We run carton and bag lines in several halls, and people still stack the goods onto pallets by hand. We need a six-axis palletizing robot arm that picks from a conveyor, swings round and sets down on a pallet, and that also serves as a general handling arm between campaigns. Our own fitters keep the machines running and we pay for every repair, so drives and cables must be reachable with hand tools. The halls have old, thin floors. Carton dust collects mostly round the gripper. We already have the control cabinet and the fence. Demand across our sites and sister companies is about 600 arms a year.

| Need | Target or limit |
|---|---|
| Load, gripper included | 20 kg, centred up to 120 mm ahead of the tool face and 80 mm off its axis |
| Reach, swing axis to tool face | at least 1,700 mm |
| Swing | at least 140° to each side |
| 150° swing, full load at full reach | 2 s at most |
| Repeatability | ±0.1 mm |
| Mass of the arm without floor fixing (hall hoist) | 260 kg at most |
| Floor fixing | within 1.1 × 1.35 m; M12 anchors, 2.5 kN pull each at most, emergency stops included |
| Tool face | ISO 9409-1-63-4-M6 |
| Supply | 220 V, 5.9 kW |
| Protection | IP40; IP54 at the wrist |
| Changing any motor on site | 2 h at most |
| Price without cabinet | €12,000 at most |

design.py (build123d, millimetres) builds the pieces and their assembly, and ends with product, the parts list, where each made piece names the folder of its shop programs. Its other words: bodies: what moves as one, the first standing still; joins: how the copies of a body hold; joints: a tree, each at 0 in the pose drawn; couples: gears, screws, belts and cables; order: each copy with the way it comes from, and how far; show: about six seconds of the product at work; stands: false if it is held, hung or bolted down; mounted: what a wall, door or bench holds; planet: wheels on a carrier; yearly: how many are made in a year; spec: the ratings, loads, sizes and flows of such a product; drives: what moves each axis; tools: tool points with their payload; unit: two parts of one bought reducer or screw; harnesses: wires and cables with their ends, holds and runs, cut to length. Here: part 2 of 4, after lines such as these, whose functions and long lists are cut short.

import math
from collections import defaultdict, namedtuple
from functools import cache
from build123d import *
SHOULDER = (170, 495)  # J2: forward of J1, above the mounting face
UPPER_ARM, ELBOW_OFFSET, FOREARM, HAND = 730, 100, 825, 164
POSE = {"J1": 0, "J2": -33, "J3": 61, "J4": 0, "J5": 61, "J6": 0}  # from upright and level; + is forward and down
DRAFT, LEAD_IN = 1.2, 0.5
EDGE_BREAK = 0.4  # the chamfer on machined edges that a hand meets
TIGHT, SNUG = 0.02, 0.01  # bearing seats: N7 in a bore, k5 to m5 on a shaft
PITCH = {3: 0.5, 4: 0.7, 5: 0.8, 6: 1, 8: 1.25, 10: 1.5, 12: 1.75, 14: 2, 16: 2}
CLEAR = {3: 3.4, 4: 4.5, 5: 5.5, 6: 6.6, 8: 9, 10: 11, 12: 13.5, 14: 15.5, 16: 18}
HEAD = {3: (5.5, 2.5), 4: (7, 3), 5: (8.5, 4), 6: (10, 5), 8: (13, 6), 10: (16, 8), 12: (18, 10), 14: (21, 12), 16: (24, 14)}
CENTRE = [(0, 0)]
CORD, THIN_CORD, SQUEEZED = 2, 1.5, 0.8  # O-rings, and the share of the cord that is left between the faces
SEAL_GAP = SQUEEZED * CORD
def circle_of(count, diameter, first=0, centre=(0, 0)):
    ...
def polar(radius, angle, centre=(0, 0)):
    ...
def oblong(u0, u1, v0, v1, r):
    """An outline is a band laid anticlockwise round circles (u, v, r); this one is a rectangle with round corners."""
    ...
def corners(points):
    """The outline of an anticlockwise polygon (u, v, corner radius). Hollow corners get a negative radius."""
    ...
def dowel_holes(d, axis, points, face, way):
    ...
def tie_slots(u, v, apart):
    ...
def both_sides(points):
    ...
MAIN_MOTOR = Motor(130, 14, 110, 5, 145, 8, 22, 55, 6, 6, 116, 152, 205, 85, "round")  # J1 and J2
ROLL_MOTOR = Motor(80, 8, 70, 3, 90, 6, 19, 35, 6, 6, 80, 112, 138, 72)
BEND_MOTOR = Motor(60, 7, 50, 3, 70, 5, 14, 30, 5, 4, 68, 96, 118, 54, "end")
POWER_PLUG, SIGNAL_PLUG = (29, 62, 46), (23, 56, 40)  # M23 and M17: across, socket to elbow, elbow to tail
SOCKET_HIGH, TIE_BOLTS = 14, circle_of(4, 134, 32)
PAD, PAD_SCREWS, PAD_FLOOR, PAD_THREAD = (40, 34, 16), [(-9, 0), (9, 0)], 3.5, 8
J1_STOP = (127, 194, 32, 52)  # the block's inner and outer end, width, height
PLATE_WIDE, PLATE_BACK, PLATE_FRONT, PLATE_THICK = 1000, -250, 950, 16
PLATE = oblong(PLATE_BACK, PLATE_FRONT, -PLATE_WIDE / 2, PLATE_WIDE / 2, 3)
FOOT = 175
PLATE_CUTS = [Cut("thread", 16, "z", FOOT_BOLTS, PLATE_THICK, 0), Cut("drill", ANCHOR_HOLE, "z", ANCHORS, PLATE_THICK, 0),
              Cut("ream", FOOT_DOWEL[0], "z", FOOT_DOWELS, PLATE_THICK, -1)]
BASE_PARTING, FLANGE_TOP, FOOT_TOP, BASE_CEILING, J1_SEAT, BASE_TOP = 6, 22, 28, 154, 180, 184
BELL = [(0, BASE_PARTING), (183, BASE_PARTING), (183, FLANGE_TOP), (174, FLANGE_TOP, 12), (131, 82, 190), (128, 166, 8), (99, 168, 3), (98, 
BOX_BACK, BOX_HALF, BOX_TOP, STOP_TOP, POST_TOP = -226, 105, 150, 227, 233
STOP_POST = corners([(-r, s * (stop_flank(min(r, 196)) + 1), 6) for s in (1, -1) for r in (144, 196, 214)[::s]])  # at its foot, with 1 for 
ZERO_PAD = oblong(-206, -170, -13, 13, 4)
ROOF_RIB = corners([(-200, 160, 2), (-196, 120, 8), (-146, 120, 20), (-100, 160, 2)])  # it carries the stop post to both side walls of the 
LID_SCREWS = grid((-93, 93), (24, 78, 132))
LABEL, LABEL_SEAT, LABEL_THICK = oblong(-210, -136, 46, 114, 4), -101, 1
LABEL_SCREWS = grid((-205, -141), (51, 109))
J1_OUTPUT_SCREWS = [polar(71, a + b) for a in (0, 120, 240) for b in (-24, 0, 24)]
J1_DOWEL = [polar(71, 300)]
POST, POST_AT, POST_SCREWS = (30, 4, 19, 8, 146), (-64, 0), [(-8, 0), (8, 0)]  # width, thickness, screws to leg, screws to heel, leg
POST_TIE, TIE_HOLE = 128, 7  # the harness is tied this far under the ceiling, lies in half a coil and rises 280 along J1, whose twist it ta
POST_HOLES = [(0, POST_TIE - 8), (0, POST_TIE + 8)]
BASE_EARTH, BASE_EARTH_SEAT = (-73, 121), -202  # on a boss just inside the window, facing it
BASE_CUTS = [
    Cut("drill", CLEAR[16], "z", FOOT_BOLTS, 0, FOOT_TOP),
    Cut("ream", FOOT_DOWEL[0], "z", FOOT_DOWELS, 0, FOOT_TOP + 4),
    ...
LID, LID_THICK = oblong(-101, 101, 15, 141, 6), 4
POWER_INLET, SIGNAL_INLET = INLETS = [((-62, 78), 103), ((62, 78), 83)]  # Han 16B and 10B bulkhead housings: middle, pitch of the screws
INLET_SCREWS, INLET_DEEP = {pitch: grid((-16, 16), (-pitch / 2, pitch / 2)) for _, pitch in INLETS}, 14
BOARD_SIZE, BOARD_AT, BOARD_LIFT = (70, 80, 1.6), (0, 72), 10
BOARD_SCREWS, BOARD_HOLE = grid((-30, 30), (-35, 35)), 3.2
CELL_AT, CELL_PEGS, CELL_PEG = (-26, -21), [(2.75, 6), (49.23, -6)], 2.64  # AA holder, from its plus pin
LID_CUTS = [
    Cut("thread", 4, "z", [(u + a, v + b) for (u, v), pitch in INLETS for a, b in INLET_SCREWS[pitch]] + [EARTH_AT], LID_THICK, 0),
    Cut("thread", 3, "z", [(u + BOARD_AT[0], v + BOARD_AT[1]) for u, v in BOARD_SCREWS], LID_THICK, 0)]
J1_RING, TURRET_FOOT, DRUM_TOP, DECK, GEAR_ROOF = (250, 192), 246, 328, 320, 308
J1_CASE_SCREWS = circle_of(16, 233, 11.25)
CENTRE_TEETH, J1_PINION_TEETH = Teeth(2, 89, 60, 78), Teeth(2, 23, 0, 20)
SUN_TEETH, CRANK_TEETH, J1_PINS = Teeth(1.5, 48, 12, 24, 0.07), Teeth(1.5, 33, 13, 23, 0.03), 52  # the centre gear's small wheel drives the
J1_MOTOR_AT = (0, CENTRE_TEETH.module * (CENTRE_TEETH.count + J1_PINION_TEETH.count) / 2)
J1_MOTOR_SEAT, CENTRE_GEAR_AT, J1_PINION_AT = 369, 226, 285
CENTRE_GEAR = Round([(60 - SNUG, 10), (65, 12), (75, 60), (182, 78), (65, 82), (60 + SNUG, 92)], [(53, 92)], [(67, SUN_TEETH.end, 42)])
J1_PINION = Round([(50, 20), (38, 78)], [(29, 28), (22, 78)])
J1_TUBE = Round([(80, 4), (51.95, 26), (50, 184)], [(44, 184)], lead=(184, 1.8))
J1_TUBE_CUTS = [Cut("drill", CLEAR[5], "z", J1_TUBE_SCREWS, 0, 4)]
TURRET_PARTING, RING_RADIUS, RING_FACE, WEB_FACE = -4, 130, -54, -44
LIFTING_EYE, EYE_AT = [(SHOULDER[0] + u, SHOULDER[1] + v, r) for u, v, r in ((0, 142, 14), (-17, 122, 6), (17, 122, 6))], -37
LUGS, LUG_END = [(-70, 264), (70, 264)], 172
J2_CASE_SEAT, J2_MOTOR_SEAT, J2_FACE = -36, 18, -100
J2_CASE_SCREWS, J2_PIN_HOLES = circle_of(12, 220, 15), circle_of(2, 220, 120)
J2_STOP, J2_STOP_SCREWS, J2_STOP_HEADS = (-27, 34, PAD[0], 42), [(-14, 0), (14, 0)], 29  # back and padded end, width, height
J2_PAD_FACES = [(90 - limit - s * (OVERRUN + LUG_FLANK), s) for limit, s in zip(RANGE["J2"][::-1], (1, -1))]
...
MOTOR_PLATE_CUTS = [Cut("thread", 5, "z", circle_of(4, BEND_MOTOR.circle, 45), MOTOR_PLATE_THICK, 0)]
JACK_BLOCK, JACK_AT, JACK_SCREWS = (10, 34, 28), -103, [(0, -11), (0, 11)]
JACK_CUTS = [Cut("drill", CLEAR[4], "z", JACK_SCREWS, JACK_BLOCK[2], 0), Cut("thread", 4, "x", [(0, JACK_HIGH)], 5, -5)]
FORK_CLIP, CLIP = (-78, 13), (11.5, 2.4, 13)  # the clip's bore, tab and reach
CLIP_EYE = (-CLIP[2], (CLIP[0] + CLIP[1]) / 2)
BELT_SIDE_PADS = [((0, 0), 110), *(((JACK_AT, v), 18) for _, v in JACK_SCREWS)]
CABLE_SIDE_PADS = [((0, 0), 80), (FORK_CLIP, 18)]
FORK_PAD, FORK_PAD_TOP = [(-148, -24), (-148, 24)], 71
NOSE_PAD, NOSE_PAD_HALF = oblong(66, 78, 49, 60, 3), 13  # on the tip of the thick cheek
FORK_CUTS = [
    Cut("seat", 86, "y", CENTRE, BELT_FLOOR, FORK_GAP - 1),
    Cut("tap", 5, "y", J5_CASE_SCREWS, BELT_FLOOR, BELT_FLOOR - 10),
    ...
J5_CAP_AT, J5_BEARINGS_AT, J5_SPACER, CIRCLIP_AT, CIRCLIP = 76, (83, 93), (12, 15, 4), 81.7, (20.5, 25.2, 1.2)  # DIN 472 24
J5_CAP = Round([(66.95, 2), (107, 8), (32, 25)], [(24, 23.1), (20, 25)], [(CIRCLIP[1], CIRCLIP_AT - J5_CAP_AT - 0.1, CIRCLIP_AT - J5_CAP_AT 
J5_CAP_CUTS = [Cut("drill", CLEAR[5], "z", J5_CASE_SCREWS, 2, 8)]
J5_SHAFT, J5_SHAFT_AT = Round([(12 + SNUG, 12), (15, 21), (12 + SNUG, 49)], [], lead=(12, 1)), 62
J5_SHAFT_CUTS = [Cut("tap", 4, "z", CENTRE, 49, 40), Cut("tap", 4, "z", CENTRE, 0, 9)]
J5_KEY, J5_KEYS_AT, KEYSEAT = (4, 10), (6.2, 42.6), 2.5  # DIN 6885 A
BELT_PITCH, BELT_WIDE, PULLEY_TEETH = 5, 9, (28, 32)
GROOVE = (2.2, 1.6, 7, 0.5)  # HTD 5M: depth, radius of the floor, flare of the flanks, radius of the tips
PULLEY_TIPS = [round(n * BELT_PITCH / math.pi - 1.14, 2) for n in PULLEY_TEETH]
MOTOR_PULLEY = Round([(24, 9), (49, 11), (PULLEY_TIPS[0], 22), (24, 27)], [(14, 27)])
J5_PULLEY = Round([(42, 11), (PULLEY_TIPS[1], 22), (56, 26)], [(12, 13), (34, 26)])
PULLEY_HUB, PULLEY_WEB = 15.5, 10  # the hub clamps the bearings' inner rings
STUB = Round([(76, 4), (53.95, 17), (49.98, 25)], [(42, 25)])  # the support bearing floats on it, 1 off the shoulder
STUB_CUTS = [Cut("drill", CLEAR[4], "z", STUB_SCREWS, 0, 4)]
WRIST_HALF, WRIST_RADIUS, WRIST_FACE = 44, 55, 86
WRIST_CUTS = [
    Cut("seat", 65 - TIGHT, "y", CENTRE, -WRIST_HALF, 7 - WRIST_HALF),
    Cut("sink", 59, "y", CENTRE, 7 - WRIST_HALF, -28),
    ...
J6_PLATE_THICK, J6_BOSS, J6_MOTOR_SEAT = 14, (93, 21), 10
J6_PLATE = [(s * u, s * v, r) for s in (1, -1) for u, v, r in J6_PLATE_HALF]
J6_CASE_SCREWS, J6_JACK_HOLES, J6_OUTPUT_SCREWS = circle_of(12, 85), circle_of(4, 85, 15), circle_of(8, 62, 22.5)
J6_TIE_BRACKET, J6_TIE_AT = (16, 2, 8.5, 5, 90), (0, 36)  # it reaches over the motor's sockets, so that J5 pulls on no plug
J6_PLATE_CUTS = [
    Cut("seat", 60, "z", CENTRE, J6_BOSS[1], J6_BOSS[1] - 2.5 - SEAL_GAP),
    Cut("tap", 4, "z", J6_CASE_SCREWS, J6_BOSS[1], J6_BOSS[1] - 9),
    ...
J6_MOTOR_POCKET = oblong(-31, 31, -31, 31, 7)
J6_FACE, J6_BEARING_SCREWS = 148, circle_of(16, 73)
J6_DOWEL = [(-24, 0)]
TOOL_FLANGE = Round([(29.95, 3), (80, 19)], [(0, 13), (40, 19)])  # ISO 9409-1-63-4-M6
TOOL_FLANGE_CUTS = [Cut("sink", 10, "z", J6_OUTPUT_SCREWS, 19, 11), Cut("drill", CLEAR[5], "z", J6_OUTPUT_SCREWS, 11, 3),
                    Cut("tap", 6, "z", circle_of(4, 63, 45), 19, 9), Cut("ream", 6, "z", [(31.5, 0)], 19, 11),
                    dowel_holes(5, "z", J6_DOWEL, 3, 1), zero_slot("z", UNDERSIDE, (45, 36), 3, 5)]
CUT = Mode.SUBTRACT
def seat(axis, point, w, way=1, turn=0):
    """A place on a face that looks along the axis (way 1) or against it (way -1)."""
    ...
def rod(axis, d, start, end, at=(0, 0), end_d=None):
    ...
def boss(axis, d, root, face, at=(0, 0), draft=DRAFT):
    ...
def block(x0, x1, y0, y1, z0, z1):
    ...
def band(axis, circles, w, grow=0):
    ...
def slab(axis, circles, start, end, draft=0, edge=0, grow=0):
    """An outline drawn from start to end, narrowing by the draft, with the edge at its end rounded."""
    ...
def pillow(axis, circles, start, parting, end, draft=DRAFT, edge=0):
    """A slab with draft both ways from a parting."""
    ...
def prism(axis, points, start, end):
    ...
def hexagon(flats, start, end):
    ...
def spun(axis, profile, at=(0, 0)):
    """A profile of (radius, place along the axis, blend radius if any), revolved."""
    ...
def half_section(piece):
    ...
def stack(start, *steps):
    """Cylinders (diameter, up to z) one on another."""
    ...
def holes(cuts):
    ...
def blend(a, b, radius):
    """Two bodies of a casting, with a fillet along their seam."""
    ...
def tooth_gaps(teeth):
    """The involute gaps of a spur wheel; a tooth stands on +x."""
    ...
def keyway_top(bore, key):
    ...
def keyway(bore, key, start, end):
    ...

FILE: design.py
def seal_groove(bore, z, way):
    """For an O-ring, in a face that looks this way along z."""
    return rod("z", bore + 2 * CORD + 0.7, z, z - SEAL_GAP * way) - rod("z", bore - 0.7, z, z - SEAL_GAP * way)


# ================================================================ castings
# Each has a skin and a cored room; stock is what the foundry leaves on the machined faces.
@cache
def base_skin(stock=0):
    sides = [c for a in (45, 135, 225, 315) for c in ((*polar(FOOT * math.sqrt(2), a), 28), (*polar(692, a + 45), -500))]
    bell = spun("z", BELL[:-1] + [(BELL[-1][0], BASE_TOP + stock), (0, BASE_TOP + stock)])
    box = slab("z", oblong(BOX_BACK - 20, -30, -BOX_HALF, BOX_HALF, 12), BASE_PARTING, BOX_TOP, DRAFT, 8)
    post = slab("z", STOP_POST, BOX_TOP - 2, STOP_TOP, DRAFT, 2)
    pad = [(FOOT, FOOT, 29), (128, 191, 10), (191, 128, 10)]
    with BuildPart() as part:
        add([blend(bell, box, 6), blend(box, post, 20)])
        add(slab("z", ZERO_PAD, STOP_TOP - 1, POST_TOP, 5))
        add(slab("z", sides, BASE_PARTING, FLANGE_TOP, 2, 3))
        add(boss("z", 326, BASE_PARTING, -stock, draft=5))
        with PolarLocations(0, 4):
            add([pillow("z", pad, -stock, BASE_PARTING, FOOT_TOP + stock, 2), slab("z", [(105, 105, 14), (160, 160, 14)], BASE_PARTING, -stock, 5)])
        add(block(-300, BOX_BACK - stock, -150, 150, 0, 300), mode=CUT)
    return part.part


@cache
def base_room(stock=0):
    with BuildPart() as part:
        add(spun("z", [(0, -30), (147, -30), (150, BASE_PARTING), (150, 32, 20), (119, 78, 90), (116, BASE_CEILING - 2, 10),
                       (23, BASE_CEILING - 2), (21, BASE_TOP + 30), (0, BASE_TOP + 30)]))
        add(slab("x", oblong(-93, 93, 18, 138, 8), BOX_BACK + 16, -50))
        add(slab("y", ROOF_RIB, -BOX_HALF, BOX_HALF) - slab("x", oblong(-93, 93, 18, 120, 14), BOX_BACK, -50) - block(-120, 0, -150, 150, 0, 200), mode=CUT)
        add(slab("x", [(*BASE_EARTH, 8), (BASE_EARTH[0], 142, 12)], -185, BASE_EARTH_SEAT - 2), mode=CUT)
        add(slab("x", oblong(-85, 85, 22, 134, 8), BOX_BACK - 10, BOX_BACK + 20))
    return part.part


def make_base():
    with BuildPart() as part:
        add(base_skin())
        add(base_room(), mode=CUT)
        add(slab("y", LABEL, LABEL_SEAT, -110, grow=2), mode=CUT)
        add(holes(BASE_CUTS), mode=CUT)
    return part.part


@cache
def turret_skin(stock=0):
    x, z = SHOULDER
    drum = spun("z", [(0, TURRET_FOOT - stock), (148, TURRET_FOOT - stock), (148, 260, 4), (135, 261, 2), (134, 269, 3), (127, 270, 2), (127, DRUM_TOP, 6),
                      (113, DRUM_TOP, 3), (108, DECK, 3), (47, DECK, 3), (45, 333, 3), (0, 333)])
    ring = spun("y", [(0, RING_FACE - stock), (RING_RADIUS - 1, RING_FACE - stock), (RING_RADIUS, 0, 4), (0, 0)], SHOULDER)
    web = corners([(-112, 300, 8), (100, 274, 8), (232, 386, 30), (200, 560, 30), (62, 566, 30), (-104, 362, 40)])
    arch = corners([(-57, 310, 4), (57, 310, 4), (57, 400, 22), (-12, 400, 22), (-57, 348, 14)])
    buttress = [band("y", [(116, 296, r), (*polar(reach, 40, (116, 296)), r)], y) for y, reach, r in ((-6, 176, 11), (24, 173, 10.4), (48, 158, 9.8), (62, 122, 9.4), (66, 60, 9))]
    with BuildPart() as part:
        add(slab("y", web, TURRET_PARTING, WEB_FACE, DRAFT, 5) + slab("y", web, TURRET_PARTING, -1, 30))
        add(slab("y", arch, -60, 10), mode=CUT)
        add([drum, ring])
        add(Solid.make_loft(buttress))
        for u, v in LUGS:  # transport lugs
            add(pillow("y", oblong(u - 16, u + 16, v - 16, v + 16, 9), -LUG_END - stock, TURRET_PARTING, LUG_END + stock, 1))
        add(pillow("y", LIFTING_EYE, EYE_AT - 8, EYE_AT, EYE_AT + 8, 2, 3))
        for (at, _), (a, _) in zip(J2_STOPS, J2_PAD_FACES):
            pad = [(*polar(s * 15, a + 90, polar(r, a, at)), 13) for r, s in ((-32, -1), (3, -1), (3, 1), (-32, 1))]
            add(slab("y", pad, TURRET_PARTING, RING_FACE - stock, DRAFT))
        add(slab("y", oblong(x - 68, x + 68, z - 68, z + 68, 14), -2, J2_MOTOR_SEAT + stock, 2))
        add(spun("z", [(0, 256), (39, 256), (39, 332, 12), (62, 350), (0, 350)], J1_MOTOR_AT))
        add(slab("z", oblong(-67, 67, J1_MOTOR_AT[1] - 67, J1_MOTOR_AT[1] + 67, 14), J1_MOTOR_SEAT + stock, 347, 0, 4))
        add([rod("z", 18, DECK - 2, BRACKET_SEAT + stock, p) for p in BRACKET_SCREWS])
    return part.part


@cache
def turret_rooms(stock=0):
    gears = spun("z", [(0, 220), (96, 220), (96, GEAR_ROOF, 3), (22, GEAR_ROOF), (22, 345), (0, 345)])
    pinion = spun("z", [(0, 281), (29, 281, 3), (29, 345), (48, J1_MOTOR_SEAT - 9), (52, J1_MOTOR_SEAT - 9), (52, 385), (0, 385)], J1_MOTOR_AT)
    shoulder = spun("y", [(0, -85), (119.5, -85), (121, J2_CASE_SEAT - 2), (88, J2_CASE_SEAT - 2), (87, -18, 3), (52, -18), (50, 45), (0, 45)], SHOULDER)
    return [gears + pinion, shoulder]


def make_turret():
    with BuildPart() as part:
        add(turret_skin())
        add(turret_rooms(), mode=CUT)
        add(holes(TURRET_CUTS + RING_SCREW_CUTS), mode=CUT)
    return part.part


def arm_beam(wall=0):
    """The bowed beam between the hubs, or with a wall the channel inside it."""
    sections = []
    for z, back, front, inner, outer in ARM_ROWS:
        outer -= 0 if wall else 3
        points = [(back + 2, outer, 17), (front - 2, outer, 22), (front, ARM_PARTING, 40), (front - 1, inner, 14), (back + 1, inner, 14), (back, ARM_PARTING, 40)]
        sections.append(band("z", corners([(u, v, r if k > 1 or z < UPPER_ARM else 14) for k, (u, v, r) in enumerate(points)]), z, -wall))
    return Solid.make_loft(sections)


def arm_flute(wall=0):
    return Solid.make_loft([Wire.make_circle(FLUTE_RADIUS + wall, Plane((x, y - FLUTE_RADIUS, z), x_dir=(0, -1, 0))) for x, y, z in FLUTE])


def beyond_crown():
    line = Edge.make_spline([Vector(-150, y, z) for y, z in ARM_CROWN])
    a, b = line @ 0, line @ 1
    return Solid.extrude(Face(Wire([line, *Wire.make_polygon([b, (-150, -300, b.Z), (-150, -300, a.Z), a], close=False).edges()])), (300, 0, 0))


@cache
def arm_skin(stock=0):
    top = (0, UPPER_ARM)
    lower, upper = LOWER_HUB[0] / 2, UPPER_HUB[0] / 2
    hub = spun("y", [(0, J2_FACE + 3 + stock), (lower - 1, J2_FACE + 3 + stock), (lower + 0.5, ARM_PARTING), (lower - 1.5, -240), (0, -240)])
    lug = slab("y", ARM_LUG, -132, ARM_LUG_END, DRAFT, 3)
    with BuildPart() as part:
        add(blend(blend(arm_beam(), hub, 10), lug, 8))
        add(pillow("x", LUG_GUSSET, -13, 0, 13, 0, 1.5))
        add(spun("y", [(0, J3_FACE + 2 + stock), (92, J3_FACE + 2 + stock), (92.5, -121, 3), (upper - 1, -122, 5), (upper, ARM_PARTING), (upper - 1.5, -220), (0, -220)], top))
        add(beyond_crown(), mode=CUT)
        add(arm_flute(), mode=CUT)
        for a in (-30, 30, 90, 150, 210):  # ribs of the upper hub
            add(seat("y", top, -120, -1, a) * pillow("y", corners([(60, -4, 2), (94, -4, 2), (60, 36, 2)]), -3.5, 0, 3.5, 0, 1.5))
        for x, z, y in ARM_PADS:
            add(slab("y", [(x - 24, z, 12), (x + 24, z, 12)], y + 11, y - stock, 4))
        add(boss("y", 34, -142, J3_BUFFER_SEAT + stock, J3_BUFFER_AT, 4))
    return part.part


@cache
def arm_room(stock=0):
    with BuildPart() as part:
        add(arm_beam(ARM_WALL) & block(-150, 150, -300, -133, 40, UPPER_ARM - 36))
        add(arm_flute(ARM_WALL - 1), mode=CUT)
        add([block(x - 60, x + 60, -300, y, z - 10, z + 10) for x, z, y, _ in ARM_CLAMPS], mode=CUT)
        for (_, pocket, floor), z in ((LOWER_HUB, 0), (UPPER_HUB, UPPER_ARM)):
            add(spun("y", [(0, floor - 1.5), (pocket / 2 + 1, floor - 1.5, 3), (pocket / 2 - 1.5, -250), (0, -250)], (0, z)))
        add([slab("x", LUG_RIB, -150, 150), boss("y", 14, LOWER_HUB[2], ARM_EARTH_SEAT - 2, ARM_EARTH, 15)], mode=CUT)
    return part.part


def washer_seats():
    return [slab("y", WASHER_PLATES[a], LOWER_HUB[2] - 4, LOWER_HUB[2], grow=WASHER_SEAT_PLAY) for a in J2_GROUPS]


def make_upper_arm():
    with BuildPart() as part:
        add(arm_skin())
        add(arm_room(), mode=CUT)
        add(washer_seats(), mode=CUT)
        add(holes(ARM_CUTS), mode=CUT)
    return part.part


def elbow_hump(wall=0):
    sections = [corners(both_sides([(half - 4, low, 14), (half, shoulder, 24), (flat, top - 1, 16), (0, top, 200)])) for _, flat, top, half, shoulder, low in HUMP_ROWS]
    return Solid.make_loft([band("x", s, row[0], -wall) for s, row in zip(sections, HUMP_ROWS)])


def elbow_chin(wall=0):
    return Solid.make_loft([Wire.make_circle(r - wall, Plane((x, 0, z), x_dir=(0, 0, 1), z_dir=(1, 0, 0))) for x, z, r in CHIN_ROWS])


def behind_rear(offset):
    return REAR.location * block(-150, 150, -60, 400, offset, 300)


@cache
def elbow_skin(stock=0):
    nose = spun("x", OGIVE[:-1] + [(OGIVE[-1][0], NOSE + stock), (0, NOSE + stock)], J4_AXIS)
    drum = rod("y", 2 * DRUM_RADIUS, 0, DRUM_FACE - stock, end_d=2 * DRUM_RADIUS - 4) + slab("y", LOBE, 0, COVER_FACE + stock, DRAFT)
    body = blend(drum, blend(nose, elbow_chin(), 12), 10) + (elbow_hump() - behind_rear(stock))
    body = blend(body, boss("y", 82, -60, GLAND_SEAT - stock, GLAND_AT, 4), 3)
    with BuildPart() as part:
        add(blend(body, spun("y", [(0, 40), (43, 40), (41, 96, 4), (0, 96)], (GLAND_AT[0], 160)), 4))
        add(boss("y", 20, -60, J4_DRAIN_SEAT - 2, J4_DRAIN, 8))
        add(slab("x", FILLER_BOSS, 172, J4_FILL_SEAT + 2, 2, 3) & pillow("y", oblong(150, J4_FILL_SEAT + 1.5, 140, 220, 4), -40, 0, 40))
        for x, half, top in ELBOW_PADS:
            add(slab("z", [(x, 9 - half, 11), (x, half - 9, 11)], top - 26, top + 2 * stock) & pillow("y", oblong(x - 10, x + 10, top - 30, top + 3.4, 2), -60, 0, 60))
        for u, v in J3_LUGS:
            add(slab("y", [(u * 0.75, v * 0.75, 24), (u, v, 15)], DRUM_FACE - stock, -86, 0, 4))
    return part.part


@cache
def elbow_room(stock=0):
    wall = BULKHEAD[0] + 2
    with BuildPart() as part:
        add(elbow_hump(ELBOW_WALL))
        add(behind_rear(-14), mode=CUT)
        add([spun("x", [(0, 60), (69, 60), (81, 112, 60), (80, wall + 5), (0, wall + 5)], J4_AXIS), elbow_chin(ELBOW_WALL + 3)])
        add(block(wall, 300, -150, 150, -100, 300), mode=CUT)
        add([slab("x", J4_MOTOR_PAD, wall + 1, BULKHEAD[0] - stock), rod("x", 18, wall + 1, BULKHEAD[0], ELBOW_TIE)], mode=CUT)
        add(rod("y", 2 * DRUM_RADIUS - 6, -120, J3_MOTOR_SEAT - 2), mode=CUT)
        beads = [rod("y", LOBE_BEAD, J3_MOTOR_SEAT - 3, COVER_FACE + stock, p) for p in LOBE_SCREWS]
        add(slab("y", LOBE, J3_MOTOR_SEAT - 2, COVER_FACE + 30, grow=-DRUM_WALL) - beads)
        add([rod("y", DRUM_RIB[0], J3_MOTOR_SEAT - 3, COVER_FACE + stock, p, DRUM_RIB[1]) for p in DRUM_SCREWS], mode=CUT)
        add([rod("y", 166, J3_MOTOR_SEAT - 3, J3_MOTOR_SEAT + stock), slab("y", SHELF_PAD, J3_MOTOR_SEAT - 3, J3_MOTOR_SEAT + stock)], mode=CUT)
        add(REAR.location * slab("z", REAR_WINDOW, -16, 10))
        add(rod("y", 58, -62, -125, GLAND_AT, 55))
        add(spun("y", [(0, -140), (92.5, -140), (93.5, DRUM_FACE), (92, J3_CASE_SEAT - 2), (78, J3_CASE_SEAT - 2), (78, -50), (66, -50), (64, -40, 4), (52, -40), (52, 0), (0, 0)]))
        add(spun("x", [(0, BULKHEAD[1]), (75, BULKHEAD[1], 6), (67, 184, 6), (52, 188, 4), (52, NOSE + 35), (0, NOSE + 35)], J4_AXIS))
        add(spun("x", [(0, 120), (33, 120), (33, BULKHEAD[1]), (35, BULKHEAD[1]), (35, 167, 2), (12, 170), (11, 177), (0, 177)], J4_MOTOR_AT))
    return part.part


def make_elbow_housing():
    with BuildPart() as part:
        add(elbow_skin())
        add(elbow_room(), mode=CUT)
        add(holes(ELBOW_CUTS + ELBOW_TIE_CUTS) + [REAR.location * h for h in holes(CAP_CUTS)], mode=CUT)
    return part.part


def forearm_skin(stock=0):
    return spun("x", [(0, ROOT - stock), (FOREARM_SKIN[0][0], ROOT - stock), *FOREARM_SKIN, (FOREARM_SKIN[-1][0], NECK + stock), (0, NECK + stock)])


def forearm_room():
    return spun("x", [(0, ROOT - 40), (71, ROOT - 40), (71, ROOT_SEAT - 2), (48, ROOT_SEAT - 2), (46, 335, 100), (28, 560, 100), (28, NECK + 40), (0, NECK + 40)])


def neck_pockets():
    """Milled from the side, with a seat for each screw's washer."""
    pocket = slab("y", NECK_POCKET, NECK_POCKET_FLOOR, 60)
    return [pocket.rotate(Axis.X, 360 * k / len(NECK_SCREWS)) for k in range(len(NECK_SCREWS))]


def make_forearm():
    with BuildPart() as part:
        add(forearm_skin())
        add([forearm_room(), *neck_pockets()], mode=CUT)
        add(holes(FOREARM_CUTS), mode=CUT)
    return part.part


@cache
def fork_skin(stock=0):
    neck = NECK - FOREARM
    (x, y), _ = FORK_PAD
    bone = [(x, y, 13), (x + 37, 0, -30), (x, -y, 13), (x - 37, 0, -30)]
    with BuildPart() as part:
        add(blend(slab("y", CHEEK, CABLE_FACE - stock, BELT_FACE + stock), rod("x", 98, neck - stock, -170), 5))
        add(rod("x", NECK_SPIGOT[0] + 2 * stock, neck - NECK_SPIGOT[1] - stock, neck + 1))
        add(slab("z", bone, 58, FORK_PAD_TOP + stock, 5))
        add(pillow("z", oblong(FORK_ROOT, 120, -FORK_GAP, FORK_GAP, 6), -90, 0, 90, -DRAFT), mode=CUT)
        slot = [e for e in part.edges() if abs(e.center().Y) < FORK_GAP + 3 and e.center().X > FORK_ROOT - 4 and Vertex(e @ 0.5).distance_to(slab("y", CHEEK, -60, 60).shell()) < 0.01]
        fillet(slot, 3)
        add(pillow("z", NOSE_PAD, -NOSE_PAD_HALF, 0, NOSE_PAD_HALF, edge=2))
    return part.part


@cache
def fork_room(stock=0):
    x = J5_MOTOR_AT[0]
    with BuildPart() as part:
        add(slab("y", CHEEK, BELT_FLOOR - 1.5, BELT_FACE + 10, grow=-CHEEK_RIM))
        add([slab("y", oblong(x - 50, x + 36, *sorted((s * 34, s * 70)), 6), BELT_FLOOR - 3, LEDGE + stock) for s in (-1, 1)], mode=CUT)
        add([rod("y", d, BELT_FLOOR - 3, BELT_FLOOR + stock, at) for at, d in BELT_SIDE_PADS], mode=CUT)
        add(slab("y", CHEEK, CABLE_FLOOR + 1.5, CABLE_FACE - 10, grow=-CHEEK_RIM))
        add([rod("y", d, CABLE_FLOOR + 3, CABLE_FLOOR - stock, at) for at, d in CABLE_SIDE_PADS], mode=CUT)
        add(slab("y", [(x, 0, 52), (x + 35, -44, 10), (x + 35, 44, 10)], CABLE_FLOOR - 5, 52, 0, 6))
        add(slab("y", oblong(x - 36, x + 44, -33, 33, 6), 40, BELT_FLOOR + 5))
        add(rod("x", 50, NECK - FOREARM - 35, x))
    return part.part


def make_fork():
    with BuildPart() as part:
        add(fork_skin())
        add(fork_room(), mode=CUT)
        add(holes(FORK_CUTS), mode=CUT)
    return part.part


def wrist_skin(stock=0):
    outline = [(0, 0, WRIST_RADIUS), (110, 10 - WRIST_RADIUS, 10), (110, WRIST_RADIUS - 10, 10)]
    with BuildPart() as part:
        add(pillow("y", outline, 1 - WRIST_HALF, 0, WRIST_HALF - 1))
        chamfer([e for e in part.edges() if abs(e.center().Y) > WRIST_HALF - 2], 5)
        add([boss("y", 78, s * 40, s * (WRIST_HALF + stock), draft=10) for s in (-1, 1)])
        add(block(WRIST_FACE + stock, 150, -60, 60, -70, 70), mode=CUT)
    return part.part


def wrist_room():
    return slab("x", oblong(-32, 32, -47.5, 47.5, 20), -60, WRIST_FACE + 10) & slab("y", [(0, 0, 48), (150, 0, 48)], -40, 40)


def make_wrist_body():
    with BuildPart() as part:
        add(wrist_skin())
        add(wrist_room(), mode=CUT)
        add(holes(WRIST_CUTS), mode=CUT)
    return part.part


# ================================================================ moulded covers
# Each is its outside less its inside, on the plane of its rim. The screws sit in wells.
def wells(points, floor, high):
    return [rod("z", WELL, floor, high + 1, p, WELL + (high - floor) / 15) for p in points]


def well_walls(points, high):
    return [rod("z", WELL_BOSS, -1, high, p, WELL_BOSS + high / 15) for p in points]


def niches(outline, points, wide, start, end):
    """Wells that open outward through the wall, over their whole height."""
    solids = []
    for p in points:
        u, v, _ = min(outline, key=lambda circle: abs(math.dist(p, circle[:2]) - circle[2]))
        mouth = polar(WELL, math.degrees(math.atan2(p[1] - v, p[0] - u)), p)
        solids.append(slab("z", [(*p, wide / 2), (*mouth, wide / 2 + 1)], start, end, -2))
    return solids

def screw_holes(points, floor):
    """A tall boss is cored from below, up to a floor of 4."""
    return [rod("z", CLEAR[4] + 0.4, 0, floor, p, CLEAR[4]) for p in points] + [rod("z", 7.4, 0, floor - 4, p, 7) for p in points if floor > 6]


@cache
def dished_cover(which):
    outline, high, edge, screws, floor = {"wrist": (CHEEK, WRIST_COVER_HIGH, 11, WRIST_COVER_SCREWS, WRIST_COVER_SEAT),
                                          "elbow": (SIDE_COVER, SIDE_COVER_HIGH, 12, [(u, -v) for u, v in SIDE_COVER_SCREWS], 4)}[which]
    if which == "elbow":
        hollows, bosses = niches(outline, screws, WELL, floor, high + 1), niches(outline, screws, WELL_BOSS, -1, high)
    else:
        hollows, bosses = wells(screws, floor, high), well_walls(screws, high)
    outside = slab("z", outline, 0, high, 3, edge).cut(*hollows)
    inside = slab("z", outline, 0, high - COVER_WALL, 3, edge - COVER_WALL, -COVER_WALL).cut(*bosses)
    return outside, [inside, *screw_holes(screws, floor)]


@cache
def elbow_cap():
    dome = corners(both_sides([(71, 46, 44), (77, 163, 44), (36, 229, 40)]))
    body = lambda wall: blend(slab("z", CAP, 0, CAP_RIM - wall, 3, 5 - wall, -wall), slab("z", dome, 1, CAP_HIGH - wall, 8, 30 - wall, -wall), CAP_BLEND + wall)
    return body(0).cut(*wells(CAP_SCREWS, 9, CAP_HIGH)), [body(COVER_WALL).cut(*well_walls(CAP_SCREWS, CAP_HIGH)), *screw_holes(CAP_SCREWS, 9)]


def shell_of(outside, inside):
    with BuildPart() as part:
        add(outside)
        add(inside, mode=CUT)
    return part.part


def make_wrist_cover():
    return shell_of(*dished_cover("wrist"))


def make_elbow_side_cover():
    return shell_of(*dished_cover("elbow"))


def make_elbow_rear_cap():
    return shell_of(*elbow_cap())


# ================================================================ turned pieces
def turned(piece, cuts=(), less=()):
    with BuildPart() as part:
        revolve(half_section(piece), Axis.Z)
        for d, start, end in piece.grooves:
            inner = d < next(size for size, upto in piece.outside if upto > start) / 2
            add(rod("z", d, start, end) if inner else ring(d, 2 * d, start, end), mode=CUT)
        if cuts or less:
            add([*holes(cuts), *less], mode=CUT)
    return part.part


def belt_groove(tips):
    """The outline of the groove that lies on +x: a round floor, flared flanks and rounded tips."""
    deep, floor, flare, tip = GROOVE
    middle = (tips / 2 - deep + floor, 0)
    beside = Vector(*polar(floor + tip, 90 + flare, middle))
    ahead = beside.dot(Vector(*polar(1, flare)))
    u, v = polar(math.sqrt(ahead ** 2 + (tips / 2 - tip) ** 2 - beside.length ** 2) - ahead, flare, tuple(beside))
    return [(tips / 2 + 2, 3, 1.8), (u, v, -tip), (*middle, floor), (u, -v, -tip), (tips / 2 + 2, -3, 1.8)]


def belt_grooves(count, tips, start, end):
    groove = slab("z", belt_groove(tips), start, end) & rod("z", tips + 0.1, start, end)
    return [groove.rotate(Axis.Z, 360 * k / count) for k in range(count)]


def key_shape(wide, long, z, start, end):
    return slab("x", [(0, z + s * (long - wide) / 2, wide / 2) for s in (-1, 1)], start, end)


def make_j1_cable_tube():
    return turned(J1_TUBE, J1_TUBE_CUTS)


def make_j1_centre_gear():
    return turned(CENTRE_GEAR, less=tooth_gaps(CENTRE_TEETH) + tooth_gaps(SUN_TEETH))


def make_j1_pinion():
    return turned(J1_PINION, less=[*tooth_gaps(J1_PINION_TEETH), keyway(MAIN_MOTOR.shaft, MAIN_MOTOR.key, 27, 79)])


def make_j4_pinion():
    return turned(J4_PINION, less=[*tooth_gaps(J4_PINION_TEETH), keyway(ROLL_MOTOR.shaft, ROLL_MOTOR.key, -1, 33)])


def make_j4_wheel():
    return turned(J4_WHEEL, J4_WHEEL_CUTS, tooth_gaps(J4_WHEEL_TEETH))


def make_j4_ring():
    return turned(J4_RING, J4_RING_CUTS)


def make_j4_output_disc():
    return turned(J4_DISC, J4_DISC_CUTS)


def make_j4_cable_tube():
    return turned(J4_TUBE, J4_TUBE_CUTS)


def make_j5_bearing_cap():
    return turned(J5_CAP, J5_CAP_CUTS)


def make_j5_input_shaft():
    return turned(J5_SHAFT, J5_SHAFT_CUTS, [key_shape(*J5_KEY, z, 6 - KEYSEAT, 8) for z in J5_KEYS_AT])


def make_j5_motor_pulley():
    return turned(MOTOR_PULLEY, less=[*belt_grooves(PULLEY_TEETH[0], PULLEY_TIPS[0], MOTOR_PULLEY.outside[1][1], 28), keyway(BEND_MOTOR.shaft, BEND_MOTOR.key, -1, 28)])


def make_j5_driven_pulley():
    (bore, hub), (recess, _) = J5_PULLEY.inside
    return turned(J5_PULLEY, less=[*belt_grooves(PULLEY_TEETH[1], PULLEY_TIPS[1], 0, J5_PULLEY.outside[1][1]), keyway(bore, J5_KEY[0], -1, 21),
                                   ring(PULLEY_HUB, recess, PULLEY_WEB, hub)])


def make_j5_hollow_stub():
    return turned(STUB, STUB_CUTS)


def make_tool_flange():
    return turned(TOOL_FLANGE, TOOL_FLANGE_CUTS)


# ================================================================ milled and pressed pieces
def make_j1_stop_block():
    inner, outer, wide, high = J1_STOP
    with BuildPart() as part:
        with Locations(((inner + outer) / 2, 0, high / 2)):
            Box(outer - inner, wide, high)
        add(slab("z", J1_STOP_FOOT, J1_STOP_HEADS, high))
        add(holes(J1_STOP_CUTS), mode=CUT)
    return part.part


def drilled_block(size, cuts, x=0):
    with BuildPart() as part:
        with Locations((x, 0, size[2] / 2)):
            Box(*size)
        add(holes(cuts), mode=CUT)
    return part.part


def make_j2_stop_block():
    back, front, wide, high = J2_STOP
    return drilled_block((front - back, wide, high), J2_STOP_CUTS, (back + front) / 2)


def make_jack_block():
    return drilled_block(JACK_BLOCK, JACK_CUTS)


def make_j6_plate():
    with BuildPart() as part:
        extrude(Face(band("z", J6_PLATE, 0)), J6_PLATE_THICK, (0, 0, 1))
        add(rod("z", J6_BOSS[0], 0, J6_BOSS[1]))
        add(slab("z", J6_MOTOR_POCKET, 0, J6_MOTOR_SEAT), mode=CUT)
        add(holes(J6_PLATE_CUTS), mode=CUT)
    return part.part


def make_buffer_pad():
    long, wide, thick = PAD
    with BuildPart() as part:
        add(slab("z", oblong(-long / 2, long / 2, -wide / 2, wide / 2, 4), 0, thick, 2, 2))
        add(wells(PAD_SCREWS, PAD_FLOOR, thick) + screw_holes(PAD_SCREWS, PAD_FLOOR), mode=CUT)
    return part.part


# ================================================================ sheet and plate
def make_floor_plate():
    with BuildPart() as part:
        with BuildSketch():
            add(Face(band("z", PLATE, 0)))
        extrude(amount=PLATE_THICK)
        chamfer(part.edges().filter_by(Plane.XY), EDGE_BREAK)
        add(holes(PLATE_CUTS), mode=CUT)
    return part.part


def make_conduit_clamp():
    with BuildPart() as part:
        with BuildSketch():
            add(Face(band("z", SADDLE, 0)))
        extrude(amount=CLAMP[2])
        add(holes(CLAMP_CUTS), mode=CUT)
    return part.part


def inlet_window(at, pitch):
    return oblong(at[0] - 17.5, at[0] + 17.5, at[1] - pitch / 2 + 8.5, at[1] + pitch / 2 - 8.5, 2)


def make_connector_lid():
    with BuildPart() as part:
        with BuildSketch():
            add(Face(band("z", LID, 0)))
            add([Face(band("z", inlet_window(*p), 0)) for p in INLETS], mode=CUT)
            with Locations(*LID_SCREWS):
                Circle(CLEAR[5] / 2, mode=CUT)
        extrude(amount=LID_THICK)
        add(holes(LID_CUTS), mode=CUT)
    return part.part


def make_rating_plate():
    with BuildPart() as part:
        with BuildSketch():
            add(Face(band("z", LABEL, 0)))
            with Locations(*LABEL_SCREWS):
                Circle(CLEAR[3] / 2, mode=CUT)
        extrude(amount=LABEL_THICK)
    return part.part


def make_gland_plate():
    with BuildPart() as part:
        with BuildSketch():
            Circle(GLAND_PLATE[0] / 2)
            Circle(GLAND_HOLE / 2, mode=CUT)
            with Locations(*GLAND_SCREWS):
                Circle(CLEAR[4] / 2, mode=CUT)
        extrude(amount=GLAND_PLATE[1])
    return part.part


def make_j2_washer_plate():
    with BuildPart() as part:
        with BuildSketch():
            add(Face(band("z", WASHER_PLATES[0], 0)))
            with Locations(*(polar(*p) for p in J2_GROUP)):
                Circle(CLEAR[12] / 2, mode=CUT)
        extrude(amount=WASHER_PLATE_THICK)
    return part.part


def make_wrist_cover_gasket():
    with BuildPart() as part:
        with BuildSketch():
            add(Face(band("z", CHEEK, 0)))
            add(Face(band("z", CHEEK, 0, -GASKET_WIDE)), mode=CUT)
            with Locations(*WRIST_COVER_SCREWS):
                Circle(CLEAR[4] / 2, mode=CUT)
        extrude(amount=GASKET_THICK)
    return part.part


def make_j5_motor_plate():
    with BuildPart() as part:
        with BuildSketch():
            add(Face(band("z", MOTOR_PLATE, 0)))
            Circle(MOTOR_PLATE_HOLE / 2, mode=CUT)
            with Locations(*MOTOR_PLATE_SCREWS):
                SlotCenterToCenter(2 * MOTOR_PLATE_SLIDE, CLEAR[5], mode=CUT)
        extrude(amount=MOTOR_PLATE_THICK)
        add(holes(MOTOR_PLATE_CUTS), mode=CUT)
    return part.part


def angle_strip(wide, thick, face, heel, high, corner):
    """A foot on z = 0 from y = face to heel, and a leg bent up at the face; the inner radius is one thickness."""
    with BuildPart() as part:
        with BuildSketch(Plane.YZ) as side:
            Polygon((face, 0), (heel, 0), (heel, thick), (face + thick, thick), (face + thick, high), (face, high), align=None)
            fillet(side.vertices().sort_by_distance((face, 0, 0))[0], 2 * thick)
            fillet(side.vertices().sort_by_distance((face + thick, thick, 0))[0], thick)
        extrude(amount=wide / 2, both=True)
        fillet(part.edges().filter_by(Axis.Y).group_by(Axis.Z)[-1], corner)
        fillet(part.edges().filter_by(Axis.Z).group_by(Axis.Y)[-1], HEEL_CORNER)
    return part.part


def make_cable_bracket():
    wide, heel, high = BRACKET
    with BuildPart() as part:
        add(angle_strip(wide, BRACKET_THICK, BRACKET_FACE, heel, high, BRACKET_CORNER))
        add([rod("z", BRACKET_HOLE, 0, BRACKET_THICK), rod("y", GLAND_HOLE, BRACKET_FACE, 0, (0, GLAND_HIGH))], mode=CUT)
        add([rod("z", CLEAR[6], 0, BRACKET_THICK, p) for p in BRACKET_SCREWS] + holes(BRACKET_CUTS), mode=CUT)
    return part.part


def tie_bracket(size, screw):
    wide, thick, toe, heel, leg = size
    with BuildPart() as part:
        add(angle_strip(wide, thick, -toe, heel, leg, HEEL_CORNER))
        Hole(CLEAR[screw] / 2)
        add([slab("y", slot, -toe, thick - toe) for slot in tie_slots(0, leg - TIE_FROM_TIP, TIE_SLOTS_APART)], mode=CUT)
    return part.part


def make_tie_bracket():
    return tie_bracket(TIE_BRACKET, 5)


def make_j6_tie_bracket():
    return tie_bracket(J6_TIE_BRACKET, 4)


def make_harness_post():
    wide, thick, toe, heel, leg = POST
    with BuildPart() as part:
        add(angle_strip(wide, thick, -toe, heel, leg, HEEL_CORNER))
        add([rod("z", CLEAR[5], 0, thick, p) for p in POST_SCREWS] + [rod("y", TIE_HOLE, -toe, thick - toe, p) for p in POST_HOLES], mode=CUT)
    return part.part


def shelf_outline(foot_end, panel_end):
    """The harness bracket seen from above, or its flat, between these two y."""
    first, last = (y + 8 for _, y in SHELF_TIES)
    return corners([(SHELF_FOOT[0], foot_end, HEEL_CORNER), (SHELF_FOOT[1], foot_end, HEEL_CORNER), (SHELF_FOOT[1], first, 10), (PANEL[1], last - 10, 10),
                    (PANEL[1], panel_end, HEEL_CORNER), (PANEL[0], panel_end, HEEL_CORNER), (PANEL[0], last, 2), (SHELF_BACK, last, 4), (SHELF_BACK, last - 20, 10),
                    (SHELF_FOOT[0], first, 10)])


def make_harness_bracket():
    t, foot, top = SHELF_THICK, J3_MOTOR_SEAT, SHELF + SHELF_THICK
    with BuildPart() as part:
        with BuildSketch(Plane.YZ) as side:
            Polygon((foot, SHELF_FOOT[2]), (foot + t, SHELF_FOOT[2]), (foot + t, SHELF), (PANEL_FACE, SHELF), (PANEL_FACE, PANEL[2]), (PANEL_FACE - t, PANEL[2]),
                    (PANEL_FACE - t, top), (foot, top), align=None)
            for y, z, r in ((foot, top, 2 * t), (foot + t, SHELF, t), (PANEL_FACE, SHELF, 2 * t), (PANEL_FACE - t, top, t)):
                fillet(side.vertices().sort_by_distance((y, z, 0))[0], r)
        extrude(amount=PANEL[1])
        add(slab("z", shelf_outline(foot - 10, PANEL_FACE + 10), SHELF_FOOT[2], PANEL[2]), mode=Mode.INTERSECT)
        ends = part.edges().filter_by(Axis.Y).group_by(Axis.Z)
        fillet(ends[0] + ends[-1], HEEL_CORNER)
        add([slab("z", slot, SHELF, top) for at in SHELF_TIES for slot in tie_slots(*at, SHELF_SLOTS_APART)], mode=CUT)
        add([slab("y", window, PANEL_FACE - t, PANEL_FACE) for window in PANEL_WINDOWS], mode=CUT)
        add([rod("y", CLEAR[5], foot, foot + t, p) for p in SHELF_SCREWS], mode=CUT)
    return part.part


def make_encoder_battery_board():
    with BuildPart() as part:
        with BuildSketch():
            Rectangle(*BOARD_SIZE[:2])
            with Locations(*BOARD_SCREWS):
                Circle(BOARD_HOLE / 2, mode=CUT)
            with Locations(CELL_AT), Locations(*CELL_PEGS):
                Circle(CELL_PEG / 2, mode=CUT)
        extrude(amount=BOARD_SIZE[2])
    return part.part


# ================================================================ bought units and standard parts
def tapped(size, points, start, end):
    return [{"male": False, "d": size, "pitch": PITCH[size], "from": [*p, start], "to": [*p, end]} for p in points]


def bores(threads):
    return [rod("z", t["d"], t["from"][2], t["to"][2], t["from"][:2]) for t in threads if not t["male"]]


def ring(bore, outside, start, end):
    return rod("z", outside, start, end) - rod("z", bore, start, end)


def screw_head(d, key, high):
    return rod("z", d, 0, high) - hexagon(key, high / 2, high)


# A motor's flange lies on z = 0, its shaft points up and its sockets are on the +x side.
def motor_section(m):
    half, notch = m.flange / 2, m.circle / 8 ** 0.5 - HEAD[m.screw][0] / 2 - 1
    quarter = [(half, notch, m.flange / 40), (notch, notch, m.screw * 0.8), (notch, half, m.flange / 40)]
    return corners([(*polar(math.hypot(u, v), a + math.degrees(math.atan2(v, u))), r) for a in (0, 90, 180, 270) for u, v, r in quarter])


def socket_at(m, which):
    """The mouth of the power (0) or encoder (1) socket."""
    if m.sockets == "round":
        return seat("x", (0, (18 - m.stator, 28 - m.length)[which]), (m.flange, m.cap)[which] / 2 + SOCKET_HIGH, 1, 90)
    wide, high = m.socket
    x, z = (m.cap / 2 - 3, -m.length) if m.sockets == "end" else (m.flange / 2, (14, 4)[which] - m.stator)
    return seat("z", (x + high / 2 - 0.5, (-1, 1)[which] * (wide / 2 + 1)), z, -1, 90)


def motor_socket(m, which):
    if m.sockets != "round":
        wide, high = m.socket
        return socket_at(m, which) * block(-wide / 2, wide / 2, -high / 2 - 0.5, high / 2 - 0.5, -14, 0)
    d = (POWER_PLUG, SIGNAL_PLUG)[which][0]
    return socket_at(m, which) * (rod("z", d - 6, -SOCKET_HIGH, 0) + slab("z", oblong(-d / 2 - 1, d / 2 + 1, -d / 2 - 1, d / 2 + 1, 3), -SOCKET_HIGH - 3, -11))


def socket_thread(m, which):
    mouth = socket_at(m, which)
    return [{"male": True, "d": (POWER_PLUG, SIGNAL_PLUG)[which][0] - 6, "pitch": 1, "from": list((mouth * Pos(0, 0, -11)).position), "to": list(mouth.position)}] * (m.sockets == "round")


def shaft_thread(m):
    return tapped(m.end_screw, CENTRE, m.reach, m.reach - 3 * m.end_screw)


def make_stator(m):
    half = m.flange / 2
    with BuildPart() as part:
        add(slab("z", oblong(-half, half, -half, half, m.flange / 10), 0, -m.plate))
        add(slab("z", motor_section(m), -m.plate, -m.stator))
        add(rod("z", m.pilot - 0.04, 0, m.spigot))
        for which in {"round": [0], "side": [0, 1], "end": []}[m.sockets]:
            add(motor_socket(m, which))
        add(stack(-m.stator, (m.shaft + 6.06, 8 - m.stator), (0.56 * m.flange + 1, -m.plate), (m.shaft + 6.06, m.spigot)), mode=CUT)
        add([rod("z", CLEAR[m.screw], 0, -m.plate, p) for p in circle_of(4, m.circle, 45)], mode=CUT)
    return part.part


def make_rotor(m):
    with BuildPart() as part:
        add(stack(10 - m.length, (9, -m.brake + 1), (m.shaft + 6, 8.2 - m.stator), (0.56 * m.flange, -m.plate - 0.2), (m.shaft + 6, m.spigot + 1), (m.shaft, m.reach)))
        add(key_shape(m.key, 0.6 * m.reach, 0.62 * m.reach, 0, keyway_top(m.shaft, m.key) - 0.3))
        add(bores(shaft_thread(m)), mode=CUT)
    return part.part


def make_brake(m):
    with BuildPart() as part:
        add(slab("z", motor_section(m), -m.stator, -m.brake, edge=m.flange / 70, grow=-0.3))
        add(rod("z", m.shaft + 6.06, -m.stator, -m.brake), mode=CUT)
        if m.sockets == "round":
            add([seat("z", p, -m.brake, -1) * screw_head(*HEAD[5], 5) for p in TIE_BOLTS])
    return part.part


def make_encoder(m):
    with BuildPart() as part:
        add(spun("z", [(0, -m.brake), (m.cap / 2, -m.brake), (m.cap / 2, -m.length, m.cap / 14), (0, -m.length)]))
        for which in {"round": [1], "side": [], "end": [0, 1]}[m.sockets]:
            add(motor_socket(m, which))
        add(rod("z", 9.06, -m.brake, 9 - m.length), mode=CUT)
    return part.part


def make_angled_plug(size):
    d, elbow, tail = size
    with BuildPart() as part:
        add(stack(-10, (d, 8), (d - 5, 14), (d - 1, elbow - 22), (d - 5, elbow - 14)))
        revolve(Face(Wire.make_circle(d / 2 - 2.5, Plane.XY.offset(elbow - 14))), Axis((14, 0, elbow - 14), (0, 1, 0)), 90)
        add(seat("x", (0, elbow), 0) * stack(14, (d - 5, 20), (d - 1, tail - 10), (d - 8, tail)))
        add(rod("z", d - 6, -10, 0), mode=CUT)
    return part.part


# Reducer parts along z: start, outside steps, bore steps, plain holes (size, points, from, to), threads, O-ring groove, dowel hole.
# Discs, rollers and the teeth inside stay undrawn.
Ringed = namedtuple("Ringed", "start outside inside plain threads groove dowel", defaults=(None, [], None, None))
REDUCERS = {
    "J1 reducer case": Ringed(J1_RING[1], [(J1_RING[0], TURRET_FOOT), (199.95, 252)], [(176.06, 205.1), (160.06, 234.9), (176.06, 252)],
                             (10, J1_CASE_SCREWS, J1_RING[1], TURRET_FOOT), [], (208, TURRET_FOOT, 1)),
    "J1 reducer carrier": Ringed(J1_SEAT, [(175.88, 205), (160, 235), (175.88, 238)], [(73, CENTRE_GEAR_AT), (66.06, 228.9), (70.06, 233.1), (66.06, 235.5), (80, 238)],
                                None, tapped(12, J1_OUTPUT_SCREWS, J1_SEAT, J1_SEAT + 28), (110, J1_SEAT, -1), (10, J1_DOWEL, J1_SEAT, 1)),
    "J1 reducer centre bearing": Ringed(CENTRE_GEAR_AT, [(66, 229), (70, 233), (66, 236)], [(60, 236)]),
    "J2 reducer case": Ringed(-6, [(181.95, 0), (244, 16), (190, 42), (188, 44), (190, 52)], [(170.06, 10.1), (156.06, 35.9), (170.06, 52)], (12, J2_CASE_SCREWS, 0, 16), [], (190, 0, -1)),
    "J2 reducer carrier": Ringed(-5, [(170, 10), (156, 36), (170, 52.5), (179.88, 64)], [(42, 64)], None, tapped(12, J2_OUTPUT_SCREWS, 64, 40), (52, 64, 1),
                                (10, J2_DOWEL, 64, -1)),
    "J3 reducer case": Ringed(-22, [(159.95, 0), (190, 24), (160, 32)], [(136.06, -7.9), (124.06, 17.9), (136.06, 32)], (8, J3_CASE_SCREWS, 0, 24)),
    "J3 reducer carrier": Ringed(-21, [(136, -8), (124, 18), (136, 32.5), (139.96, 40)], [(42, 40)], None, tapped(14, J3_OUTPUT_SCREWS, 40, 17), (52, 40, 1),
                                (10, J3_DOWEL, 40, -1)),
    "J4 circular spline": Ringed(204, [(112.95, 232), (138, 256), (106, 266)], [(52.06, 211), (87, 238), (90.06, 245.9), (96.06, 258.1), (90.06, 266)], (6, J4_CASE_SCREWS, 232, 256)),
    "J4 flexspline": Ringed(214, [(86, 238.5), (89.96, 246), (96, 258), (89.96, J4_FACE)], [(82, 252), (34, J4_FACE)], None, tapped(8, J4_OUTPUT_SCREWS, J4_FACE, 256),
                           dowel=(5, J4_DOWEL, J4_FACE, -1)),
    "J4 wave generator": Ringed(180, [(51.96, 211.1), (58, 216), (81.9, 230), (52, 250)], [(34, 250)], None, tapped(4, J4_WHEEL_SCREWS, 180, 192)),
    "J5 circular spline": Ringed(46, [(85.95, BELT_FLOOR), (107, 78)], [(67.06, 49.9), (73.06, 57.1), (67.06, 61), (63, 75.5), (67, 78)],
                                (5, J5_CASE_SCREWS, BELT_FLOOR, 78), [], (72, 78, 1)),
    "J5 flexspline": Ringed(40, [(19.96, WRIST_HALF), (67, 50), (73, 57), (67, 60), (62, 75)], [(10, 55), (24, 59), (58, 75)], None, tapped(8, J5_OUTPUT_SCREWS, WRIST_HALF, 57)),
    "J5 wave generator": Ringed(J5_SHAFT_AT - 1, [(22, 64), (57.9, 74)], [(12, 74)]),
    "J6 circular spline": Ringed(104.5, [(59.95, 107), (98, 117), (77, 134)], [(51, 119), (60.06, 122.9), (66.06, 130.1), (60.06, 134)], (4, J6_CASE_SCREWS, 107, 117)),
    "J6 flexspline": Ringed(106, [(50, 119.5), (60, 123), (66, 130), (60, 134.5), (77, J6_FACE - 3), (68.6, J6_FACE)], [(47, 120), (24, 145 - SEAL_GAP), (30, J6_FACE)],
                           None, tapped(5, J6_OUTPUT_SCREWS, J6_FACE, 137.5), dowel=(5, J6_DOWEL, J6_FACE, -1)),
    "J6 wave generator": Ringed(100, [(22, 107), (46.9, 117), (22, 127)], [(14, 127)]),
}


def make_reducer_part(name, less=(), more=()):
    p = REDUCERS[name]
    with BuildPart() as part:
        add([stack(p.start, *p.outside), *more])
        add([stack(p.start, *p.inside), *bores(p.threads), *less], mode=CUT)
        if p.plain:
            size, points, start, end = p.plain
            add([rod("z", CLEAR[size], start, end, at) for at in points], mode=CUT)
        if p.groove:
            add(seal_groove(*p.groove), mode=CUT)
        if p.dowel:
            add(holes([dowel_holes(p.dowel[0], "z", *p.dowel[1:])]), mode=CUT)
    return part.part


def crankshaft(play=0):
    return stack(-12 - play, (26 + play, play - 4), (20 + play, CRANK_TEETH.start))


def make_crank_gear():
    with BuildPart() as part:
        add([crankshaft(), rod("z", CRANK_TEETH.module * (CRANK_TEETH.count + 2), CRANK_TEETH.start, CRANK_TEETH.end)])
        add(tooth_gaps(CRANK_TEETH), mode=CUT)
    return part.part


def make_input_gear(length):
    m = MAIN_MOTOR
    with BuildPart() as part:
        add(stack(m.spigot + 1, (40, length - 18), (24, length)))
        add([stack(0, (m.shaft, m.reach + 2), (CLEAR[6], length)), keyway(m.shaft, m.key, 0, m.reach + 2)], mode=CUT)
    return part.part


def make_cap_screw(size, length):
    head, key = HEAD[size]
    with BuildPart() as part:
        add(stack(-length, (size, 0), (head, size)))
        chamfer(part.edges().group_by(Axis.Z)[0] + part.edges().group_by(Axis.Z)[-1], size / 10)
        add(hexagon(key, 0.45 * size, size), mode=CUT)
    return part.part


def make_button_screw(size, length):
    with BuildPart() as part:
        add(spun("z", [(0, -length), (size / 2, -length), (size / 2, 0), (0.95 * size, 0), (0.95 * size, 0.1 * size), (0.65 * size, 0.55 * size, 0.4 * size), (0, 0.55 * size)]))
        add(hexagon(0.62 * size, 0.2 * size, size), mode=CUT)
    return part.part


def make_dowel(d, length):
    with BuildPart() as part:
        add(rod("z", d, 0, length))
        chamfer(part.edges().filter_by(GeomType.CIRCLE), d / 10)
    return part.part

def make_diamond_pin(d, length):
    """Its upper half is relieved along x, toward the pilot or the round dowel, so it only clocks the joint."""
    with BuildPart() as part:
        add(make_dowel(d + 3 * SNUG, length) & rod("z", 2 * d, 0, length / 2))
        add(make_dowel(d - SNUG, length) & prism("z", [(0.35 * d, 0), (0, 0.8 * d), (-0.35 * d, 0), (0, -0.8 * d)], length / 2, length))
    return part.part


def make_grease_plug():
    with BuildPart() as part:
        add(rod("z", 10, 0, -10))
        add(hexagon(5, -4, 0), mode=CUT)
    return part.part


def make_hex_part(flats, high, bore=0, stud=None):
    """Nuts, the jack bolt and the board's spacers."""
    with BuildPart() as part:
        add(hexagon(flats, 0, high))
        if stud:
            add(rod("z", stud[0], 0, -stud[1]))
        if bore:
            add(rod("z", bore, 3 if stud else 0, high), mode=CUT)
    return part.part


def make_ring(bore, outside, wide):
    """Washers, the rings of the small bearings and the face seal, as plain rings"""
    with BuildPart() as part:
        add(ring(bore, outside, 0, wide))
    return part.part


def make_bearing_ring(bore, outside, wide, outer):
    """The row of balls is drawn as a bead on the inner ring"""
    pitch = (bore + outside) / 2
    with BuildPart() as part:
        add(ring(pitch + 0.06, outside, 0, wide) if outer else ring(bore, pitch, 0, wide))
        with Locations((0, 0, wide / 2)):
            Torus(pitch / 2, wide / 4 + 0.03 * outer, mode=CUT if outer else Mode.ADD)
    return part.part


def make_circlip():
    bore, outside, thick = CIRCLIP
    eyes = [polar(bore / 2, a) for a in (-30, 30)]
    with BuildPart() as part:
        add(ring(bore, outside, 0, thick))
        add(prism("z", [(0, 0), polar(outside, -30), polar(outside, 30)], 0, thick), mode=CUT)
        add([rod("z", 4, 0, thick, p) for p in eyes])
        add([rod("z", 2, 0, thick, p) for p in eyes], mode=CUT)
    return part.part


def make_lip_seal(bore, outside, wide):
    a, b = bore / 2, outside / 2 + 0.1  # the rubber case is oversize for its seat, DIN 3760
    with BuildPart() as part:
        add(spun("z", [(b, 0), (b, wide), (a + 1, wide), (a, 2.5), (a, 1), (a + 1.6, 1), (a + 2.4, wide - 2), (b - 1.6, wide - 2), (b - 1.6, 0)]))
    return part.part


def make_o_ring(bore, cord):
    with BuildPart() as part:
        Torus((bore + cord) / 2, cord / 2)
    return part.part


def make_key():
    with BuildPart() as part:
        add(key_shape(*J5_KEY, 0, 6 - KEYSEAT, 6 - KEYSEAT + J5_KEY[0]))
    return part.part


def make_belt():
    wheels = [(0, 0, PULLEY_TIPS[1] / 2), (*J5_MOTOR_AT, PULLEY_TIPS[0] / 2)]
    with BuildPart() as part:
        add(slab("z", wheels, 0, BELT_WIDE, grow=1.7))
        add(slab("z", wheels, 0, BELT_WIDE), mode=CUT)
    return part.part


def make_conduit_gland():
    with BuildPart() as part:
        add([stack(-12, (40, 0), (52, 3), (46, GLAND_LONG)), hexagon(48, 3, 13), hexagon(50, 17, 33)])
        add(rod("z", CONDUIT, -12, GLAND_LONG), mode=CUT)
    return part.part


def make_cable_clip():
    bore, tab, reach = CLIP
    with BuildPart() as part:
        add([block(-5, 5, -reach, 5, 0, tab), rod("x", bore + tab - 0.2, -5, 5, CLIP_EYE)])
        add([rod("x", bore, -5, 5, CLIP_EYE), rod("z", CLEAR[4], 0, tab)], mode=CUT)
    return part.part


def make_edge_bush(bore, seat_d, flange, long):
    """It lines the mouth of a steel tube, which lies below z = 0."""
    a, b, c = bore / 2, seat_d / 2 + 0.04, flange / 2
    with BuildPart() as part:
        add(spun("z", [(a, -long, 1.5), (b - 0.6, -long), (b, 1.5 - long), (b, 0), (c, 0), (c, 3, 0.8), (a, 3, 2.9)]))
    return part.part


def make_j1_cable_clamp():
    bore, outside, high = J1_CLAMP
    with BuildPart() as part:
        add([rod("z", outside, 0, high), slab("z", [(*p, 7) for p in J1_CLAMP_SCREWS], 0, high)])
        add([rod("z", bore, 0, high), *(rod("z", CLEAR[5], 0, high, p) for p in J1_CLAMP_SCREWS)], mode=CUT)
    return part.part


def make_sealing_plug():
    with BuildPart() as part:
        add(stack(-7, (ZERO_PIN + 1.2, 0), (10, 2.5)))
    return part.part


def make_j3_buffer():
    with BuildPart() as part:
        add(spun("z", [(13, 0), (20, 0), (20, 28, 6), (13, 28)]))
    return part.part


def make_inlet(pitch, pins):
    half = pitch / 2
    with BuildPart() as part:
        add([slab("z", oblong(-21.5, 21.5, -half - 5, half + 5, 4), 0, 4), slab("z", oblong(-21, 21, 5.5 - half, half - 5.5, 5), 4, 28, edge=1.5),
             block(-17, 17, 10.5 - half, half - 10.5, -INLET_DEEP, 0)])
        add(slab("z", oblong(-17, 17, 9.5 - half, half - 9.5, 2), 20, 28), mode=CUT)
        add([rod("z", CLEAR[4], 0, 4, p) for p in INLET_SCREWS[pitch]] + [rod("z", 2.5, 14, 20, (u, v)) for v, u in pins], mode=CUT)
    return part.part


# ================================================================ where each copy sits, and the order of assembly
FLOOR = Rot(0, 0, -90)
BASE = FLOOR * Pos(0, 0, PLATE_THICK)
TURRET = BASE * Rot(0, 0, POSE["J1"])
ARM = TURRET * Pos(SHOULDER[0], 0, SHOULDER[1]) * Rot(0, POSE["J2"], 0)
ELBOW = ARM * Pos(0, 0, UPPER_ARM) * Rot(0, POSE["J3"], 0)
SPINDLE = ELBOW * Pos(0, 0, ELBOW_OFFSET)
FORE = SPINDLE * Rot(POSE["J4"], 0, 0)
FORK = FORE * Pos(FOREARM, 0, 0)
WRIST = FORK * Rot(0, POSE["J5"], 0)
FLANGE = WRIST * Rot(POSE["J6"], 0, 0)

PLACES, BODIES, JOINS, ORDER = defaultdict(list), defaultdict(list, base=[]), [], []
UP, DOWN = (0, 0, 1), (0, 0, -1)
